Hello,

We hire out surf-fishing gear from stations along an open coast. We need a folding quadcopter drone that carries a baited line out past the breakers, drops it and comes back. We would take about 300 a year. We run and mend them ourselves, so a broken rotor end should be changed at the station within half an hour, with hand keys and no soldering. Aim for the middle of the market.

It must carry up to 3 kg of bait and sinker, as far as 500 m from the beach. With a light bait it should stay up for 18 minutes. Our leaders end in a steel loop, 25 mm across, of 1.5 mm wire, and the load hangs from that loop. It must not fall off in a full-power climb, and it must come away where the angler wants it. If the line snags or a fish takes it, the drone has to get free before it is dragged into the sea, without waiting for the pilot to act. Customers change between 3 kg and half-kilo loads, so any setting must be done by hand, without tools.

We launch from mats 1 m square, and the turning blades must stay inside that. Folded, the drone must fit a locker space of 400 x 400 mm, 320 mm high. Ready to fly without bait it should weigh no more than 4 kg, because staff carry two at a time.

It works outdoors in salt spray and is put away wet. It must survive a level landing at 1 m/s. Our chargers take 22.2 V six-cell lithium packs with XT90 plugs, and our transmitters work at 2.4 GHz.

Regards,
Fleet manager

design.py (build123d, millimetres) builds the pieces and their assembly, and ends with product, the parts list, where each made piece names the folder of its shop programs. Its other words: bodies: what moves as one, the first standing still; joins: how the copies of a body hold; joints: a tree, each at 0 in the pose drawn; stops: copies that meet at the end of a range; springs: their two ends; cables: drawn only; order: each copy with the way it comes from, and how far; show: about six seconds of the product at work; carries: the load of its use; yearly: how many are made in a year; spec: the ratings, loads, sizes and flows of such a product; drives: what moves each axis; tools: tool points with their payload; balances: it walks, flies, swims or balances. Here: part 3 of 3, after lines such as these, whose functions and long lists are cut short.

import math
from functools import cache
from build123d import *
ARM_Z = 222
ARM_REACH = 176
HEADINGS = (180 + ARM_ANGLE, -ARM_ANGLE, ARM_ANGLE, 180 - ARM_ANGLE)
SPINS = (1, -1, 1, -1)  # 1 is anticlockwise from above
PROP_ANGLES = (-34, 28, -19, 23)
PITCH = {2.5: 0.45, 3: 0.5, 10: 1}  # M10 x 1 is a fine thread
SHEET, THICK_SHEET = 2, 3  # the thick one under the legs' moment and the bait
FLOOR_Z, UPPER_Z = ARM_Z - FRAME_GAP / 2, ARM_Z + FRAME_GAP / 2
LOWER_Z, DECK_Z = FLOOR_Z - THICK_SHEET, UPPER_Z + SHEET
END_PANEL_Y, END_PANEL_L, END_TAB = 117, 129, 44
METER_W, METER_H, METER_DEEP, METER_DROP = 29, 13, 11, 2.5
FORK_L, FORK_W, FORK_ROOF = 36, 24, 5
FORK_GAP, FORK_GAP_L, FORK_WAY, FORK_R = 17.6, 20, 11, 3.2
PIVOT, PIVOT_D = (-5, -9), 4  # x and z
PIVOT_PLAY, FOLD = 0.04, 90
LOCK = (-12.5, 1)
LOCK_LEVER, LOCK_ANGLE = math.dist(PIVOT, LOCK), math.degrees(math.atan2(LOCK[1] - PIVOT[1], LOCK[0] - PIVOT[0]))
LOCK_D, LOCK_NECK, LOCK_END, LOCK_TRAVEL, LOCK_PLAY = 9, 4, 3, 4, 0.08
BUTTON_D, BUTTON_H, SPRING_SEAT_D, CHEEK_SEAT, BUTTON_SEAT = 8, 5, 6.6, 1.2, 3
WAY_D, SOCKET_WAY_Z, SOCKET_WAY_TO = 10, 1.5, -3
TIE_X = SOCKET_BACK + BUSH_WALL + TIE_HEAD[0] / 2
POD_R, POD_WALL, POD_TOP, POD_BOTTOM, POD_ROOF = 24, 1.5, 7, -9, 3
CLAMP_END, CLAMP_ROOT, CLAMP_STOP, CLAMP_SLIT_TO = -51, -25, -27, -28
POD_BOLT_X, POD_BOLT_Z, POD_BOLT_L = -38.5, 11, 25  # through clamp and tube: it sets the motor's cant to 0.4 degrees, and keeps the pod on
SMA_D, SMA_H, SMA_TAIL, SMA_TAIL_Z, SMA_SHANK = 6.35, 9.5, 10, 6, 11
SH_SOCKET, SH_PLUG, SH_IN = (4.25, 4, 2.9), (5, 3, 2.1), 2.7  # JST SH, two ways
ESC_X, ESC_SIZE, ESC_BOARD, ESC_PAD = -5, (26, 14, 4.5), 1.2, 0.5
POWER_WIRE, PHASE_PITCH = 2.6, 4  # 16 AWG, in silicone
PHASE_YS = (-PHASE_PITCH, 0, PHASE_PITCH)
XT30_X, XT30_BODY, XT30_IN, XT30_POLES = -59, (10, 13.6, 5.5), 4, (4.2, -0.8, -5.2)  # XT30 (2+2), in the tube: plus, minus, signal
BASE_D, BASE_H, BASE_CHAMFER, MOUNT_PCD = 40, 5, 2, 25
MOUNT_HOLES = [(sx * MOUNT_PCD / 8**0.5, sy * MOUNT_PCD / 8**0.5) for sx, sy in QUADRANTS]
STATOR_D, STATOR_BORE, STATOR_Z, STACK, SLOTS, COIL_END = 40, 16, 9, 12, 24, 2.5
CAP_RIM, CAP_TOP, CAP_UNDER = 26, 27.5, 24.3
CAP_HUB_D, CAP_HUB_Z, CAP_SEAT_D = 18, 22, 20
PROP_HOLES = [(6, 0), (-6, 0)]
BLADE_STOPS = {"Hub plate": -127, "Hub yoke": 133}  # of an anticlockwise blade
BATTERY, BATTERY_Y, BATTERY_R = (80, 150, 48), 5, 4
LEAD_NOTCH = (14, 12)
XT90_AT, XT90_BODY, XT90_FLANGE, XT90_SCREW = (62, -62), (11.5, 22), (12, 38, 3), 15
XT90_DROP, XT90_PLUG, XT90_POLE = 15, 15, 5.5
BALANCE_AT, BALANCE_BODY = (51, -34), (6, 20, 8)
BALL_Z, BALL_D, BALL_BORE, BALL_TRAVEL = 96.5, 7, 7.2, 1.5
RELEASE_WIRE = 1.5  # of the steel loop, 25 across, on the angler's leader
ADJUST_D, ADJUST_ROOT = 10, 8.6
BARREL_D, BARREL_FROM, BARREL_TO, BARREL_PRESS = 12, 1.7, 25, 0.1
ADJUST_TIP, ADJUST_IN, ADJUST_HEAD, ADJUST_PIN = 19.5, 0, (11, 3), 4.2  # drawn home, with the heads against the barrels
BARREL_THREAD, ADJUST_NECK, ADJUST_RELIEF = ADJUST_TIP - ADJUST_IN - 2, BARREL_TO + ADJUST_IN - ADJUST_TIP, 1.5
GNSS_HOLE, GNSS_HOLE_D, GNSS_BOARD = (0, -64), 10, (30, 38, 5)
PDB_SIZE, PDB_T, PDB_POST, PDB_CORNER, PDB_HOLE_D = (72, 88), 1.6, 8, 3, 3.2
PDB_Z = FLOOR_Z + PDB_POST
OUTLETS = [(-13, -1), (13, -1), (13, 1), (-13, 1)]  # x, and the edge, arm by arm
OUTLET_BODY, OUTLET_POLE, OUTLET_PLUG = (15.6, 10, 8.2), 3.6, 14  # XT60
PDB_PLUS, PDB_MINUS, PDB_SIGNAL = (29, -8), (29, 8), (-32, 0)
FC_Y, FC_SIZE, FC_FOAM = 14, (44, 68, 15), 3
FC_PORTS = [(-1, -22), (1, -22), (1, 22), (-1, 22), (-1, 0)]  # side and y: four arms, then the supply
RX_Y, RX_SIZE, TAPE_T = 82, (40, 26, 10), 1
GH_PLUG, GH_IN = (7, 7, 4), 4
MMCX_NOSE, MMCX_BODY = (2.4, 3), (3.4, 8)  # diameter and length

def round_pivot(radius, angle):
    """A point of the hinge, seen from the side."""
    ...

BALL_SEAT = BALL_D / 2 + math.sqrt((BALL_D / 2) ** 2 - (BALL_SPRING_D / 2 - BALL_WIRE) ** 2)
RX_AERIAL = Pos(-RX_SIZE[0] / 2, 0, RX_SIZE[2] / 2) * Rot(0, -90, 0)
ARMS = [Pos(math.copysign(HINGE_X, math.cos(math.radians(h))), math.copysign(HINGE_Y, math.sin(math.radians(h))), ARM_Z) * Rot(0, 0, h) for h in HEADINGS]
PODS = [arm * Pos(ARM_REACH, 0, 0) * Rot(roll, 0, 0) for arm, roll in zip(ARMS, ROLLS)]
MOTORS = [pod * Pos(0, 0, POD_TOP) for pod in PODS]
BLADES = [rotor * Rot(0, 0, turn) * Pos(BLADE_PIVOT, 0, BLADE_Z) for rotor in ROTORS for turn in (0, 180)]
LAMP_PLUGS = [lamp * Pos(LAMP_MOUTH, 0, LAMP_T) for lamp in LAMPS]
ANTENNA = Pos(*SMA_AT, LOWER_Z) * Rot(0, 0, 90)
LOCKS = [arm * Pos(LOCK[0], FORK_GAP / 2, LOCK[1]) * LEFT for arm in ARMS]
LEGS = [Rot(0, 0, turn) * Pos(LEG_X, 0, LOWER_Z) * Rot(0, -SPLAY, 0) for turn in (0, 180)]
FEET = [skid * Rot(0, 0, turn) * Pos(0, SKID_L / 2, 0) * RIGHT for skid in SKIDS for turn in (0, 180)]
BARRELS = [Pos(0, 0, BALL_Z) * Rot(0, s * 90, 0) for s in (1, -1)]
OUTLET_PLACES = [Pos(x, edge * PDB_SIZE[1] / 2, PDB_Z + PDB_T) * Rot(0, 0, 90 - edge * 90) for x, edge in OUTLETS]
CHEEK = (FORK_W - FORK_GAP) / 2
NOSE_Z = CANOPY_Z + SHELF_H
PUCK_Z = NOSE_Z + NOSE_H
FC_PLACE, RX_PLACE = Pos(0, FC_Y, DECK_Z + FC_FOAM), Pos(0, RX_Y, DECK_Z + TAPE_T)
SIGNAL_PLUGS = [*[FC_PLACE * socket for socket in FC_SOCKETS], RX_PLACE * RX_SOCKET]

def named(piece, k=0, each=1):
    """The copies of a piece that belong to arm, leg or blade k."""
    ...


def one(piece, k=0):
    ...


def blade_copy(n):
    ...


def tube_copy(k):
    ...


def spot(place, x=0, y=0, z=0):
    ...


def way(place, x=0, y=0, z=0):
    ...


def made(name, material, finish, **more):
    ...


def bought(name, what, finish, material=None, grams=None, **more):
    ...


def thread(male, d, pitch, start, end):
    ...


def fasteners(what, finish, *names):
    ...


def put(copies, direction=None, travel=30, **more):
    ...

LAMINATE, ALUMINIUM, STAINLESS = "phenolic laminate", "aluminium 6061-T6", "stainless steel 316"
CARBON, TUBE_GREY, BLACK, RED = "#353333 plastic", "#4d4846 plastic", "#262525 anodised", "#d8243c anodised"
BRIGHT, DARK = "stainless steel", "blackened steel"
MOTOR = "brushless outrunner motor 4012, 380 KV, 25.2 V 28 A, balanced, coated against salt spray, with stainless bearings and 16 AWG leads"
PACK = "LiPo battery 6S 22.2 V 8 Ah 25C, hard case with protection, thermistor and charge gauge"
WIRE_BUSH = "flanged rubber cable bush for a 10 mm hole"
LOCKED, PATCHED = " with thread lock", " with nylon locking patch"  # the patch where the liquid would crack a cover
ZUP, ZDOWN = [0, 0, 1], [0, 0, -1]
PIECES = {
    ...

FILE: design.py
    **made("Hub plate", ALUMINIUM, RED), **made("Hub yoke", ALUMINIUM, RED),
    **made("Propeller blade CCW", "PA6-GF30", "#666364 plastic"), **made("Propeller blade CW", "PA6-GF30", "#666364 plastic"),
    **made("Leg bar", ALUMINIUM, BLACK), **made("Bar sheet", "FR4", "white"),
    **made("Leg socket", ALUMINIUM, BLACK), **made("Tee half", "PA6-GF30", "#2a2929 plastic"),
    **made("Foot sleeve", "foam", "#2c2b2a foam"), **made("Foot ring", "rubber EPDM", "#e02c3c rubber"), **made("Battery pad", "foam", "black foam"),
    **made("Release housing", "PA12", "#2e2d2d plastic"), **made("Release cover", "PA12", "#2e2d2d plastic"),
    **made("Release barrel", STAINLESS, BRIGHT, threads=[thread(False, ADJUST_D, PITCH[ADJUST_D], [0, 0, BARREL_TO], [0, 0, BARREL_THREAD])]),
    **made("Release adjuster", "acetal (POM)", "black plastic", threads=[thread(True, ADJUST_D, PITCH[ADJUST_D], [0, 0, 0], [0, 0, ADJUST_NECK - ADJUST_RELIEF])]),
    **made("Release spring", "stainless steel 304", BRIGHT), **made("Release liner", "PTFE", "white plastic"),
    **made("Canopy", "ASA", "#706e73 plastic"), **made("Nose base", "PA12", "#242323 plastic"), **made("Puck cap", "PA12", "#2b2a2a plastic"),
    **made("Power board", "FR4", "green"), **made("Damping pad", "foam", "grey foam"),
    **fasteners("ISO7380 M3x8" + LOCKED, BRIGHT, "Lower spacer screw", "Upper spacer screw", "Lower fork screw", "Post screw", "Housing screw", "Hub screw"),
    **fasteners("ISO7380 M3x14" + LOCKED, BRIGHT, "Leg screw"),
    **fasteners("ISO7380 M3x8" + LOCKED, DARK, "Tray screw", "Battery stop screw"), **fasteners("ISO7380 M3x8" + PATCHED, BRIGHT, "Canopy screw"),
    **fasteners("ISO7380 M3x6" + LOCKED, BRIGHT, "Upper fork screw", "Board spacer screw", "Battery socket screw"),
    **fasteners("ISO7380 M3x6" + LOCKED, DARK, "Blade screw"), **bought("Friction ring", "ORING 6x1.5", "black rubber", "rubber EPDM"),
    **fasteners("ISO7380 M3x5" + LOCKED, BRIGHT, "Board screw"),
    **fasteners("ISO7380 M2.5x4" + LOCKED, BRIGHT, "Cross screw"), **fasteners("ISO7380 M2.5x6" + PATCHED, DARK, "Cover screw"),
    **fasteners("ISO4762 M2.5x10" + LOCKED, BRIGHT, "Socket pinch screw"), **fasteners("ISO4762 M2.5x14" + LOCKED, DARK, "Pod pinch screw"),
    **fasteners("ISO4762 M3x10" + LOCKED, BRIGHT, "Leg pinch screw"), **fasteners("ISO10642 M3x8" + LOCKED, BRIGHT, "Motor screw"),
    **fasteners("ISO7380 M2.5x25" + LOCKED, DARK, "Pod bolt"),
    **fasteners("ISO7380 M3x14", DARK, "Tee screw"), **fasteners("ISO10511 M3", DARK, "Tee nut"),
    **fasteners("TAPPING 2.2x6.5", BRIGHT, "Lamp screw", "Release cover screw", "Nose screw", "Puck screw"),
    **fasteners("ISO2338 4x24", DARK, "Hinge pin"), **fasteners("ISO2338 2x20", BRIGHT, "Barrel pin"), **fasteners("BALL 7", BRIGHT, "Release ball"),
    **bought("Housing insert", "INSERT M3x4", "brass"), **bought("Canopy washer", "NYLON M3", "black plastic"),
    **bought("Pivot bush", "flanged plain bush 4 x 5.5 x 4, flange 9.5, plastic", "#3a3a3a plastic", "filled PA6 with solid lubricant", 0.12),
    **bought("Blade washer", "ptfe washer M6, 6.4 x 12 x 0.5", "black plastic", "ptfe", 0.09),
    **bought("Hinge bush", WIRE_BUSH, "black rubber", "rubber EPDM", 0.15), **bought("Pod bush", WIRE_BUSH, "black rubber", "rubber EPDM", 0.15),
    **bought("Cable tie", "cable tie 2.5 x 100, nylon, 80 N", "black plastic", "PA6", 0.3, flexible=True),
    **bought("Board spacer", "aluminium round spacer M3 x 8, threaded, outside 6", "plain aluminium", "aluminium", 0.5,
             threads=[thread(False, 3, 0.5, [0, 0, 0], [0, 0, PDB_POST])]),
    **bought("Motor base", MOTOR, BLACK, "aluminium", 22, threads=[thread(False, 3, 0.5, [x, y, 0], [x, y, BASE_H]) for x, y in MOUNT_HOLES]),
    **bought("Motor stator", MOTOR, "steel", "electrical steel", 45), **bought("Motor winding", MOTOR, "copper", "copper", 28),
    **bought("Motor bell", MOTOR, BLACK, "aluminium", 50, threads=[thread(False, 3, 0.5, [x, y, CAP_TOP], [x, y, CAP_HUB_Z]) for x, y in PROP_HOLES]),
    **bought("Speed controller", "brushless speed controller 6S 25.2 V 45 A, coated, with 5 V lamp output", "#1d3f6e plastic", "FR4", 9),
    **bought("Thermal pad", "adhesive thermal pad 19 x 13 x 0.5", "#8fa6c4 rubber", "silicone", 0.3),
    **bought("Antenna socket", "right-angle SMA bulkhead socket 1/4-36 on RG178 coax", "gold", "brass", 4, threads=[thread(True, SMA_D, 0.706, [0, 0, 0], [0, 0, -SMA_SHANK])]),
    **bought("Antenna nut", "SMA panel nut 1/4-36", "gold", "brass", 0.3, threads=[thread(False, SMA_D, 0.706, [0, 0, 0], [0, 0, -1.5])]),
    **bought("Whip antenna", "whip antenna 2.4 GHz 3 dBi with SMA plug", "#2d2b2b plastic", "TPE", 12, threads=[thread(False, SMA_D, 0.706, [0, 0, 0], [0, 0, -6.5])]),
    **bought("Battery", PACK, "#2b2a2a plastic", "ABS", 1120), **bought("Battery gauge", PACK, "#c9c9c9 plastic", "PC", 0.1),
    **bought("Battery strap", "hook-and-loop battery strap 20 x 330 with buckle", "black fabric", "fabric", 6),
    **bought("Battery socket", "XT90 panel connector, 90 A", "black plastic", "PA6", 14,
             threads=[thread(False, 3, 0.5, [0, s * XT90_SCREW, 0], [0, s * XT90_SCREW, XT90_FLANGE[2]]) for s in (1, -1)]),
    **bought("Battery plug", "XT90-S anti-spark plug, 90 A", "black plastic", "PA6", 10),
    **bought("Balance socket", "JST XH panel socket, 7 ways", "black plastic", "PA6", 1), **bought("Balance plug", "JST XH plug, 7 ways", "black plastic", "PA6", 0.6),
    **bought("Arm socket", "XT60PW board connector, 60 A", "yellow plastic", "PA6", 4), **bought("Arm plug", "XT60 plug, 60 A", "yellow plastic", "PA6", 3.5),
    **bought("Pod socket", "XT30 (2+2) cable socket, 30 A peak", "black plastic", "PA6", 1.5), **bought("Pod plug", "XT30 (2+2) cable plug, 30 A peak", "black plastic", "PA6", 1.5),
    **bought("Lamp socket", "JST SH board socket, 2 ways", "white plastic", "PA6", 0.05), **bought("Lamp plug", "JST SH plug, 2 ways", "white plastic", "PA6", 0.03),
    **bought("Signal plug", "JST GH plug", "white plastic", "PA6", 0.2), **bought("Coax plug", "MMCX plug for RG178 coax", "gold", "brass", 0.5),
    **bought("Light pipe", "panel light pipe 2 x 8", "clear", "PC", 0.03),
    **bought("Cell meter", "panel cell voltage meter for 6S packs, 25.2 V 20 mA", "#4a4948 plastic", "ABS", 6),
    **bought("Flight controller", "cased flight controller with gyros, accelerometers and barometer, coated, 5 V 2.5 W", "#3a3d44 plastic", "ABS", 40),
    **bought("Receiver", "radio receiver with telemetry, 2.4 GHz, coated, 5 V 1 W", "black plastic", "ABS", 14),
    **bought("GNSS module", "GNSS receiver and compass module with patch antenna, 5 V 0.3 W", "#c8b08a plastic", "FR4", 18),
    **bought("GNSS tape", "double-sided foam tape 28 x 18 x 1", "grey foam", "foam", 0.2),
    **bought("Receiver tape", "double-sided foam tape 34 x 20 x 1", "grey foam", "foam", 0.3),
}

BODIES, JOINS, JOINTS, STOPS, SPRINGS, DRIVES, CABLES, ORDER = {"frame": ["Lower plate-1"]}, [], [], [], [], [], [], []

for k, (arm, motor) in enumerate(zip(ARMS, MOTORS)):
    n, at = k + 1, lambda piece, each=1: named(piece, k, each)
    BODIES[f"lock {n}"] = at("Lock pin") + at("Lock button")
    BODIES[f"arm {n}"] = [tube_copy(k)] + [copy for piece, each in (
        ("Hinge socket", 1), ("Pivot bush", 2), ("Cross screw", 2), ("Socket pinch screw", 2), ("Motor pod", 1), ("Pod pinch screw", 4), ("Pod bolt", 1),
        ("Pod socket", 1), ("Pod plug", 1), ("Thermal pad", 1), ("Speed controller", 1), ("Pod cover", 1), ("Cover screw", 2), ("Lamp board", 1),
        ("Lamp socket", 1), ("Lamp plug", 1), ("Lamp screw", 2), ("Motor base", 1), ("Motor screw", 4), ("Hinge bush", 1), ("Cable tie", 1), ("Pod bush", 1),
        ("Lead gland", 1), ("Motor stator", 1), ("Motor winding", 1)) for copy in at(piece, each)]
    BODIES[f"rotor {n}"] = [copy for piece, each in (
        ("Motor bell", 1), ("Hub plate", 1), ("Hub screw", 2), ("Hub yoke", 1), ("Blade screw", 2), ("Friction ring", 2), ("Blade washer", 4)) for copy in at(piece, each)]
    JOINS += [[one(a, k), one(b, k), how] for a, b, how in (
        ("Hinge pin", "Hinge fork", "press"), ("Lock button", "Lock pin", "press"), ("Thermal pad", "Motor pod", "glue"), ("Speed controller", "Thermal pad", "glue"),
        ("Hinge bush", "Hinge socket", "press"), ("Pod bush", "Motor pod", "press"), ("Lead gland", "Motor pod", "press"), ("Lamp socket", "Lamp board", "solder"))]
    JOINS += [[tube_copy(k), one("Hinge socket", k), "clamp"], [one("Motor pod", k), tube_copy(k), "clamp"]]
    JOINS += [[bush, one("Hinge socket", k), "press"] for bush in at("Pivot bush", 2)]
    JOINS += [[one("Arm socket", k), "Power board-1", "solder"]]
    # To fold an arm: turn the hub across it, lay the blades back along it, lift it a little and push the button. The pin snaps in at either end of the swing.
    across = (90 - PROP_ANGLES[k] + HEADINGS[k] + 90) % 180 - 90
    first = 1 if (PROP_ANGLES[k] - HEADINGS[k] + across) % 360 < 180 else -1
    JOINTS += [
        {"name": f"lock {n}", "type": "slide", "on": "frame", "moves": f"lock {n}", "at": spot(LOCKS[k]), "axis": way(arm, y=-1), "range": [0, LOCK_TRAVEL]},
        {"name": f"fold {n}", "type": "hinge", "on": "frame", "moves": f"arm {n}", "at": spot(arm, PIVOT[0], 0, PIVOT[1]), "axis": way(arm, y=1), "range": [0, FOLD],
         "after": {f"lock {n}": LOCK_TRAVEL, f"rotor {n}": across, f"blade {n}a": 90 * first, f"blade {n}b": -90 * first},
         "holds_by": [one("Lock pin", k), one("Hinge socket", k)]},
        {"name": f"rotor {n}", "type": "hinge", "on": f"arm {n}", "moves": f"rotor {n}", "at": spot(motor, z=STATOR_Z), "axis": way(motor, z=1)}]
    STOPS += [{"joint": f"lock {n}", "at": 0, "between": [one("Lock pin", k), one("Hinge socket", k)]},
              {"joint": f"lock {n}", "at": LOCK_TRAVEL, "between": [one("Lock button", k), one("Hinge fork", k)]},
              *[{"joint": f"fold {n}", "at": end, "between": [one("Hinge socket", k), one("Hinge fork", k)]} for end in (0, FOLD)]]
    SPRINGS += [{"copy": one("Lock spring", k), "from": ["frame", spot(LOCKS[k], z=CHEEK - CHEEK_SEAT)],
                 "to": [f"lock {n}", spot(LOCKS[k], z=CHEEK + LOCK_TRAVEL + BUTTON_SEAT)]}]
    # 25 N of thrust at 7000 rpm takes 0.49 N m and 21 A; four lift 1.6 times the craft with its full load.
    DRIVES += [{"joint": f"rotor {n}", "by": [one("Motor stator", k), one("Motor bell", k)], "rated": 0.55, "peak": 0.7, "speed": 7000 * 6}]
    for b, letter in ((2 * k, "a"), (2 * k + 1, "b")):
        BODIES[f"blade {n}{letter}"] = [blade_copy(b)]
        JOINTS += [{"name": f"blade {n}{letter}", "type": "hinge", "on": f"rotor {n}", "moves": f"blade {n}{letter}", "at": spot(BLADES[b]), "axis": way(motor, z=1),
                    "range": sorted(SPINS[k] * end for end in BLADE_STOPS.values()), "holds_by": [one("Blade washer", 2 * b), blade_copy(b)]}]
        STOPS += [{"joint": f"blade {n}{letter}", "at": SPINS[k] * end, "between": [blade_copy(b), one(piece, k)]} for piece, end in BLADE_STOPS.items()]
for k, place in enumerate(BARRELS):
    n, out = k + 1, way(place, z=1)
    BODIES[f"ball {n}"], BODIES[f"adjuster {n}"] = named("Release ball", k), named("Release adjuster", k)
    JOINS += [[one("Release barrel", k), "Release housing-1", "press"], [one("Release liner", k), one("Release barrel", k), "press"]]
    JOINS += [[one("Barrel pin", k), "Release housing-1", "press"]]
    JOINTS += [{"name": f"release {n}", "type": "slide", "on": "frame", "moves": f"ball {n}", "at": spot(place, z=BALL_D / 2), "axis": out, "range": [0, BALL_TRAVEL]},
               {"name": f"adjuster {n}", "type": "screw", "on": "frame", "moves": f"adjuster {n}", "at": spot(place, z=BARREL_TO), "axis": out, "pitch": PITCH[ADJUST_D],
                "range": [-360 * ADJUST_IN, 360 * ADJUST_NECK], "comes_out": True, "holds_by": [one("Release spring", k), one("Release adjuster", k)]}]
    STOPS += [{"joint": f"release {n}", "at": 0, "between": [one("Release ball", k), one("Release ball", 1 - k)]},
              {"joint": f"release {n}", "at": BALL_TRAVEL, "between": [one("Release ball", k), one("Release adjuster", k)]},
              {"joint": f"adjuster {n}", "at": -360 * ADJUST_IN, "between": [one("Release adjuster", k), one("Release barrel", k)]}]
    SPRINGS += [{"copy": one("Release spring", k), "from": [f"ball {n}", spot(place, z=BALL_SEAT)], "to": [f"adjuster {n}", spot(place, z=ADJUST_TIP)]}]

for k in range(2):
    JOINS += [[one("Leg tube", k), one("Leg socket", k), "clamp"], [one("Battery pad", k), "Tray plate-1", "glue"]]
    JOINS += [[one("Battery strap", k), held, "tie"] for held in ("Battery-1", "Tray plate-1")]  # buckled, and shut by hook and loop
    JOINS += [[half, one(piece, k), "clamp"] for half in named("Tee half", k, 2) for piece in ("Leg tube", "Skid tube")]
    JOINS += [[copy, one("Skid tube", k), "press"] for copy in named("Foot sleeve", k, 2) + named("Foot ring", k, 4)]
JOINS += [[copy, "Release housing-1", "press"] for copy in named("Housing insert", 0, 4)]  # melted in
JOINS += [[copy, "Puck cap-1", "glue"] for copy in named("Light pipe", 0, 3)]
JOINS += [[one(a), one(b), "glue"] for a, b in (
    ("Bar sheet", "Leg bar"), ("Damping pad", "Upper plate"), ("Flight controller", "Damping pad"), ("Receiver tape", "Upper plate"), ("Receiver", "Receiver tape"),
    ("GNSS tape", "Nose base"), ("GNSS module", "GNSS tape"), ("Cell meter", "Nose panel"), ("Balance socket", "Lower plate"), ("Battery gauge", "Battery"))]
# plugs go in and out by hand, and are held by their sprung contacts or a latch
JOINS += [[plug, socket, "press"] for plug, socket in (
    *zip(named("Arm plug", 0, 4), named("Arm socket", 0, 4)), *zip(named("Signal plug", 0, 8), ["Flight controller-1"] * 7 + ["Receiver-1"]),
    *zip(named("Pod plug", 0, 4), named("Pod socket", 0, 4)), *zip(named("Lamp plug", 0, 4), named("Lamp socket", 0, 4)),
    ("Coax plug-1", "Receiver-1"), ("Balance plug-1", "Balance socket-1"), ("Battery plug-1", "Battery socket-1"))]

# ---- Order of assembly. Each pod is wired and run on the bench, and ends in a plug. The arm's lead is tied behind the socket's bush and gets its
# plugs there; it is laid over the knuckle before the lock goes in, and its slack brings the pod's socket out of the tube's end.
for k, (arm, pod) in enumerate(zip(ARMS, PODS)):
    n, at = k + 1, lambda piece, each=1: named(piece, k, each)
    up, down, out, back, left, right = way(pod, z=1), way(pod, z=-1), way(arm, x=1), way(arm, x=-1), way(arm, y=1), way(arm, y=-1)
    ORDER += [
        {"group": f"lamp {n}", "steps": [put(at("Lamp board")), put(at("Lamp socket"), down), put(at("Lamp plug"), back, 10)]},
        {"group": f"cover {n}", "steps": [put(at("Pod cover")), put(f"@lamp {n}", up), put(at("Lamp screw", 2), up)]},
        {"group": f"pod {n}", "steps": [
            put(at("Motor pod")), put(at("Pod bush"), back, 35), put(at("Lead gland"), up),
            put(at("Motor base") + at("Motor stator") + at("Motor winding") + at("Motor bell"), up), put(at("Motor screw", 4), down),
            put(at("Thermal pad"), down), put(at("Speed controller"), down), put(f"@cover {n}", down), put(at("Cover screw", 2), down)]},
        {"group": f"knuckle {n}", "steps": [
            put(at("Hinge socket")), put(at("Pivot bush", 2)[0], left), put(at("Pivot bush", 2)[1], right), put(at("Hinge bush"), out), put(at("Cable tie"), out)]},
        {"group": f"coupling {n}", "steps": [put(at("Pod socket")), put(at("Pod plug"), out, 10)]},
        {"group": f"arm {n}", "steps": [
            put(at("Hinge fork")), put(f"@knuckle {n}", out), put(at("Hinge pin"), right), put(at("Lock pin"), right, 40), put(at("Lock spring"), left),
            put(at("Lock button"), left), put(tube_copy(k), out), put(at("Cross screw", 2)[0], left), put(at("Cross screw", 2)[1], right),
            put(at("Socket pinch screw", 2), left), put(f"@coupling {n}", out, 50), put(f"@pod {n}", out), put(at("Pod bolt"), up), put(at("Pod pinch screw", 4), up)]}]
for k, leg in enumerate(LEGS):
    outer, inner = way(leg, x=1), way(leg, x=-1)
    halves = named("Tee half", k, 2)
    feet = [put(copy, way(FEET[f], z=-1), 70) for f in (2 * k, 2 * k + 1) for copy in (one("Foot ring", 2 * f + 1), one("Foot sleeve", f), one("Foot ring", 2 * f))]
    ORDER += [{"group": f"leg {k + 1}", "steps": [
        put(halves[1]), put(one("Skid tube", k), outer), put(one("Leg tube", k), outer), put(halves[0], outer), put(named("Tee screw", k, 2), outer),
        put(named("Tee nut", k, 2), inner), *feet, put(one("Leg socket", k), way(leg, z=1), 40), put(one("Leg pinch screw", k), way(leg, y=1))]}]
ORDER += [
    {"group": "release", "steps": [
        put("Release housing-1"), put(named("Housing insert", 0, 4), ZUP),
        *[put(one("Release barrel", k), way(BARRELS[k], z=1), 45) for k in range(2)], put(named("Barrel pin", 0, 2), [0, -1, 0]),
        *[put(one(piece, k), way(BARRELS[k], z=1), 45) for k in range(2) for piece in ("Release liner", "Release ball", "Release spring", "Release adjuster")],
        put("Release cover-1", [0, -1, 0]), put(named("Release cover screw", 0, 4), [0, -1, 0])]},
    {"group": "tray", "steps": [
        put("Tray plate-1"), put("@release", ZDOWN), put(named("Housing screw", 0, 4), ZUP), put(named("Battery pad", 0, 2), ZUP),
        put(named("Battery stop", 0, 2), ZUP), put(named("Battery stop screw", 0, 2), ZDOWN)]},
    {"group": "board", "steps": [put("Power board-1"), put(named("Arm socket", 0, 4), ZUP)]},
    {"group": "nose panel", "steps": [put("Nose panel-1"), put("Cell meter-1", [0, -1, 0])]},
    {"group": "nose", "steps": [
        put("Nose base-1"), put("GNSS tape-1", ZUP), put("GNSS module-1", ZUP), put("Puck cap-1", ZUP), put(named("Puck screw", 0, 2), ZDOWN), put(named("Light pipe", 0, 3), ZUP)]},
    {"group": "canopy", "steps": [put("Canopy-1"), put("@nose", ZUP), put(named("Nose screw", 0, 3), ZDOWN)]},
    put("Lower plate-1"), put(named("Frame spacer", 0, 8), ZUP), put(named("Lower spacer screw", 0, 8), ZDOWN),
    put(named("Board spacer", 0, 4), ZUP), put(named("Board spacer screw", 0, 4), ZDOWN),
    put("Battery socket-1", ZUP), put(named("Battery socket screw", 0, 2), ZDOWN), put("Balance socket-1", ZUP),
    put("Leg bar-1", ZUP), put("Bar sheet-1", ZUP), put("Antenna socket-1", ZUP), put("Antenna nut-1", ZDOWN),
    put("@board", ZUP), put(named("Board screw", 0, 4), ZUP),
    *[step for k in range(4) for step in (put(f"@arm {k + 1}", ZUP), put(named("Lower fork screw", k, 4), ZDOWN), put(one("Arm plug", k), path=[[0, 9 * OUTLETS[k][1], 0], [0, 0, 30]]))],
    put(named("Tray post", 0, 4), ZDOWN), put(named("Post screw", 0, 4), ZUP),
    put("@leg 1", ZDOWN), put("@leg 2", ZDOWN), put(named("Leg screw", 0, 8), ZUP),
    put("@nose panel", ZUP, 40), put(["Tail panel-1", *named("Side panel", 0, 2)], ZUP, 40),
    put("Upper plate-1", ZUP), put(named("Upper spacer screw", 0, 8) + named("Upper fork screw", 0, 12), ZUP),
    put("@tray", ZDOWN), put(named("Tray screw", 0, 4), ZDOWN),
    put(["Damping pad-1", "Receiver tape-1"], ZUP), put(["Flight controller-1", "Receiver-1"], ZUP),
    *[put(one("Signal plug", k), path=[[5 * v for v in way(place, x=1)], [0, 0, 30]]) for k, place in enumerate(SIGNAL_PLUGS)],
    put("Coax plug-1", path=[[-5, 0, 0], [0, 0, 30]]),
    put(named("Canopy washer", 0, 4), ZUP), put("@canopy", ZUP, 50), put(named("Canopy screw", 0, 4), ZUP), put("Whip antenna-1", ZDOWN)]
# Blades are weighed and paired to 0.02 g. Each propeller is built aside, and balanced on a mandrel to 1 g mm (0.5 N at full speed) by sanding the heavier blade.
for k, motor in enumerate(MOTORS):
    up, washers = way(motor, z=1), named("Blade washer", k, 4)
    ORDER += [{"group": f"propeller {k + 1}", "steps": [put(named("Hub plate", k)), *[put(copies, up) for copies in (
                  named("Friction ring", k, 2), washers[::2], [blade_copy(2 * k), blade_copy(2 * k + 1)], washers[1::2], named("Hub yoke", k), named("Blade screw", k, 2))]]},
              put(f"@propeller {k + 1}", up), put(named("Hub screw", k, 2), up)]
ORDER += [put(["Battery-1", "Battery gauge-1"], [0, -1, 0], 220), put(named("Battery strap", 0, 2), in_place="tied"),
          put("Battery plug-1", ZDOWN, 15), put("Balance plug-1", ZDOWN, 10)]

# ---- Electrics
# 22.2 V rail, 82 A at full thrust: pack with its own short-circuit protection, 10 AWG leads, XT90 (the only isolation), shunts on the
#   power board, four XT60 outlets, 16 AWG pairs through hinges and tubes, an XT30 to each pod, its 45 A controller, and three 16 AWG phase leads
#   to each motor (11 A in a loaded hover, 21 A at full thrust, 28 A while it speeds up). Each pair has a loop in the body for the 10 mm that a fold draws out.
# 5 V rail, 2 A: fused converter on the power board, six-way lead to the flight controller (with the volts and amps it measures);
#   from there the receiver, the satellite receiver with compass, and a signal lead to each controller.
# 5 V, 40 mA, from each controller to a plug on its lamp board, with a loop that lets the cover come off. The balance lead feeds the cell meter.
# Coax joins receiver and whip. Both made boards have a conformal coat; the lead joints are touched up after soldering, and the plugs greased.
# No encoders, brakes or stop button: the controllers read back-EMF, and the motors are stopped from the transmitter.
WORLD = Location()


def through(body, place, point, direction):
    return [body, spot(place, *point), way(place, *direction)]


def cable(d, colour, *points):
    CABLES.append({"d": d, "finish": f"{colour} rubber", "through": list(points)})


def fixed(point, direction):
    return through("frame", WORLD, point, direction)


def through_hinge(k, across, tied):
    """From behind the fork, between lock pin and knuckle, far under the stop, and through the bush. The wires lie side by side there, each at
    its place across; tied is its y and z in the tie."""
    arm, ahead, (gap_x, gap_z) = ARMS[k], (1, 0, 0), round_pivot(LOCK_LEVER / 2, LOCK_ANGLE)
    return [through("frame", arm, (-FORK_L - 4, across, -1), (1, 0, -0.3)), through("frame", arm, (-FORK_GAP_L + 2, across, gap_z - 3.3), ahead),
            through("frame", arm, (gap_x, across, gap_z), (LOCK[1] - PIVOT[1], 0, PIVOT[0] - LOCK[0])), through(f"arm {k + 1}", arm, (TIE_X, *tied), ahead)]


def along_pod(k, *points):
    return [through(f"arm {k + 1}", PODS[k], point, (1, 0, 0)) for point in points]


def slack(k, start, tied, pole):
    """A wire's loose turns in the tube, from that angle on: 38 mm of slack between its place in the tie and its pole in the pod's socket."""
    def at(t):
        swell, angle = (1 - (2 * t - 1) ** 4) ** 2, math.radians(start + 360 * SLACK_TURNS * t)
        x = (TIE_X - ARM_REACH) * (1 - t) + XT30_FROM * t
        return Vector(x, *(tied if t < 0.5 else (pole, 0))) * (1 - swell) + Vector(x, SLACK_R * math.cos(angle), SLACK_R * math.sin(angle)) * swell
    return [through(f"arm {k + 1}", PODS[k], at(n / 14), at(n / 14 + 0.001) - at(n / 14 - 0.001)) for n in range(1, 15)]


WIRE_LOOP = [(14, 75, 70), (25, 83, 0), (35, 78, -48), (45, 73, 0), (55, 79, 58)]  # x, y and heading
# The satellite receiver's lead lies in a loop on the deck, so that it is plugged and unplugged with the canopy held aside.
GNSS_LOOP = [(-10, -64, 3, 180), (-24, -64, 2, 180), (-32, -56, 2, 90), (-24, -48, 2, 0), (24, -48, 2, 0), (32, -40, 4, 90), (24, -32, 6, 180), (9, -32, 9, 180)]  # x, y, height, heading
SLACK_TURNS, SLACK_R = 3, 6.5
ESC_Z = POD_TOP - POD_ROOF - ESC_PAD - ESC_SIZE[2] + ESC_BOARD / 2
ESC_IN, ESC_OUT, PHASE_BEND = ESC_X - ESC_SIZE[0] / 2, ESC_X + ESC_SIZE[0] / 2, 3 * POWER_WIRE
XT30_FROM, XT30_TO = XT30_X - XT30_BODY[0], XT30_X + XT30_BODY[0]
for k, (pod, outlet) in enumerate(zip(PODS, OUTLET_PLACES)):
    body, (side, port_y) = f"arm {k + 1}", FC_PORTS[k]
    end = math.copysign(1, port_y)
    for colour, s, gap, start, pin in (("red", 1, 0.8, 30, XT30_POLES[0]), ("black", -1, -1.9, 150, XT30_POLES[1])):
        pole, tied = -s * OUTLET_POLE, (1.5 * s, SOCKET_WAY_Z + 1.1)
        across = spot(outlet, pole)[0] * side - abs(OUTLETS[k][0])
        loop = [fixed((side * (x + across / 2 * math.sin(math.radians(turn))), end * (along - across / 2 * math.cos(math.radians(turn))), ARM_Z + 1),
                      (side * math.cos(math.radians(turn)), end * math.sin(math.radians(turn)), 0)) for x, along, turn in WIRE_LOOP]
        cable(POWER_WIRE, colour, through("frame", outlet, (pole, OUTLET_PLUG, OUTLET_BODY[2] / 2), (0, 1, 0)), *loop,
              *through_hinge(k, gap, tied), *slack(k, start, tied, pin))
        cable(POWER_WIRE, colour, *along_pod(k, (XT30_TO, pin, 0), (POD_BOLT_X, 2.8 * s, 0), (ESC_IN, 2.4 * s, ESC_Z)))
    cable(1.6, "white", through("frame", SIGNAL_PLUGS[k], (GH_PLUG[0] - GH_IN, 0, 0), (1, 0, 0)),
          fixed((side * 43, FC_Y + port_y + end * 6, UPPER_Z + 1), (0, end * 0.6, -1)), fixed((side * 34, end * 62, ARM_Z + 8), (0, end, -0.2)),
          fixed((side * 48, end * 74, ARM_Z + 5), (side, 0.2 * end, -0.2)),
          *through_hinge(k, -4.1, (-1.1, 0)), *slack(k, 270, (-1.1, 0), XT30_POLES[2]))
    cable(1.6, "white", *along_pod(k, (XT30_TO, XT30_POLES[2], 0), (POD_BOLT_X, -2.6, 2.6), (CLAMP_STOP, -0.6, 1.7), (ESC_IN + 3.5, 0, ESC_Z + 2)))
    for y in PHASE_YS:
        cable(POWER_WIRE, "black", *along_pod(k, (ESC_OUT, y, ESC_Z)), through(body, pod, (ESC_OUT + PHASE_BEND, y, ESC_Z + PHASE_BEND), (0, 0, 1)),
              through(body, pod, (ESC_OUT + PHASE_BEND, y, POD_TOP + STATOR_Z - COIL_END), (0, 0, 1)))
    for colour, y in (("red", -0.5), ("black", 0.5)):
        cable(0.8, colour, through(body, LAMP_PLUGS[k], (SH_IN - SH_PLUG[0], -y, SH_SOCKET[2] / 2), (-1, 0, 0)), through(body, pod, (-8, 2 + y, -4.5), (-1, 0, 0)),
              through(body, pod, (-14 + y, 8, -4.5), (0, 1, 0)), *along_pod(k, (-8, 14 - y, -4), (0, 13 - y, ESC_Z)),
              through(body, pod, (ESC_OUT - 2 - y, ESC_SIZE[1] / 2, ESC_Z), (0, -1, 0)))
cable(1.8, "#b08850", through("frame", RX_PLACE * RX_AERIAL, (0, 0, MMCX_BODY[1]), (0, 0, 1)), fixed((-52, 56, DECK_Z + 5), (0, -1, -0.2)),
      fixed((-52, 20, ARM_Z + 9), (0, -1, -0.1)), through("frame", ANTENNA, (SMA_TAIL, 0, THICK_SHEET + SMA_TAIL_Z), (-1, 0, 0)))


def from_pack(x, z):
    """Out of the pack's notch at a height, and round to the nose at x, sagging beside the tray."""
    y, r, half = BATTERY_Y + BATTERY[1] / 2 - 4, 19, math.sqrt(0.5)
    return [fixed((BATTERY[0] / 2 - LEAD_NOTCH[0], y, z), (1, 0, 0)), fixed((x - r, y, z), (1, 0, 0)), fixed((x - r + r * half, y - r + r * half, z - 1), (1, -1, -0.2)),
            fixed((x, y - r, z - 6), (0, -1, -0.35)), fixed((x, 14, z - 10), (0, -1, 0))]


for colour, s, pad, level, bend, low, rise in (("red", -1, PDB_PLUS, 152, (61, -17, 142), (72, -44, 137), (65, -66, 158)),
                                               ("black", 1, PDB_MINUS, 158, (60, -11, 148), (71, -33, 142), (64, -55, 160))):
    x, y = XT90_AT[0], XT90_AT[1] + s * XT90_POLE
    cable(5, colour, *from_pack(51, level), fixed(bend, (0.55, -1, -0.15)), fixed(low, (0, -1, 0)), fixed(rise, (-0.25, -0.3, 1)),
          fixed((x, y, LOWER_Z - XT90_DROP - XT90_PLUG), (0, 0, 1)))
    span = Vector(pad[0] - x, pad[1] - y, 0).normalized()
    cable(5, colour, fixed((x, y, FLOOR_Z + 7), (0, 0, 1)), fixed((x + 17 * span.X, y + 17 * span.Y, UPPER_Z - 3.2), tuple(span)),
          fixed((pad[0] - 16 * span.X, pad[1] - 16 * span.Y, UPPER_Z - 3.2), tuple(span)), fixed((*pad, PDB_Z + PDB_T), (0, 0, -1)))
cable(3, "black", *from_pack(49, 166), fixed((50, -26, 172), (0, -0.7, 1)), fixed((*BALANCE_AT, FLOOR_Z - BALANCE_BODY[2] - 3), (0, 0, 1)))
cable(3, "black", fixed((*BALANCE_AT, FLOOR_Z + 2), (0, 0, 1)), fixed((46, -48, 220), (-0.3, -1, 0)), fixed((30, -72, 214), (-1, -0.6, 0)),
      fixed((0, SHEET / 2 - END_PANEL_Y - SHEET + METER_DEEP, ARM_Z - METER_DROP), (0, -1, 0)))
cable(2.5, "black", fixed((PDB_SIGNAL[0] - 3, PDB_SIGNAL[1], PDB_Z + PDB_T + 2.2), (-1, 0, 0)), fixed((-47, 7, UPPER_Z - 2), (0, 0.4, 1)),
      through("frame", SIGNAL_PLUGS[4], (GH_PLUG[0] - GH_IN, 0, 0), (-1, 0, 0)))
cable(2.5, "black", fixed((*GNSS_HOLE, PUCK_Z + TAPE_T), (0, 0, -1)), fixed((*GNSS_HOLE, NOSE_Z + 2), (0, 0, -1)),
      *[fixed((x, y, DECK_Z + z), (math.cos(math.radians(turn)), math.sin(math.radians(turn)), 0)) for x, y, z, turn in GNSS_LOOP],
      through("frame", SIGNAL_PLUGS[5], (GH_PLUG[0] - GH_IN, 0, 0), (-1, 0, 0)))
cable(2, "black", through("frame", SIGNAL_PLUGS[6], (GH_PLUG[0] - GH_IN, 0, 0), (1, 0, 0)), through("frame", SIGNAL_PLUGS[7], (GH_PLUG[0] - GH_IN, 0, 0), (-1, 0, 0)))

spin_to = lambda turns: {f"rotor {k + 1}": 360 * turns * spin for k, spin in enumerate(SPINS)}
folds = [joint for joint in JOINTS if joint["name"].startswith("fold")]
stowed = {name: value + spin_to(12).get(name, 0) for joint in folds for name, value in joint["after"].items()}

product = {
    "name": "Fishing bait-drop quadcopter drone",
    "yearly": 300,
    "pieces": PIECES,
    "bodies": BODIES,
    "joins": JOINS,
    "joints": JOINTS,
    "stops": STOPS,
    "springs": SPRINGS,
    "drives": DRIVES,
    "cables": CABLES,
    "order": ORDER,
    "balances": True,
    "tools": [{"on": "Release housing-1", "at": [0, 0, BALL_Z], "payload_kg": 3}],
    "carries": [{"on": named("Release ball", 0, 2), "newtons": 30}],
    "show": [{"move": spin_to(5), "seconds": 1.5, "steady": True},
             {"move": {**spin_to(7), "release 1": RELEASE_WIRE / 2, "release 2": RELEASE_WIRE / 2}, "seconds": 0.6, "steady": True},
             {"move": {**spin_to(9), "release 1": 0, "release 2": 0}, "seconds": 0.6, "steady": True},
             {"move": spin_to(12), "seconds": 1, "steady": True},
             {"move": stowed, "seconds": 1.2},
             {"move": {joint["name"]: FOLD for joint in folds}, "seconds": 1.3},
             {"move": {f"lock {k + 1}": 0 for k in range(4)}, "seconds": 0.3}],
    "spec": {"grams": 3560, "volts": 22.2, "watts": 450, "run_hours": 0.3, "use": "outdoor, wet, marine, salt spray", "rpm": 7000},
}
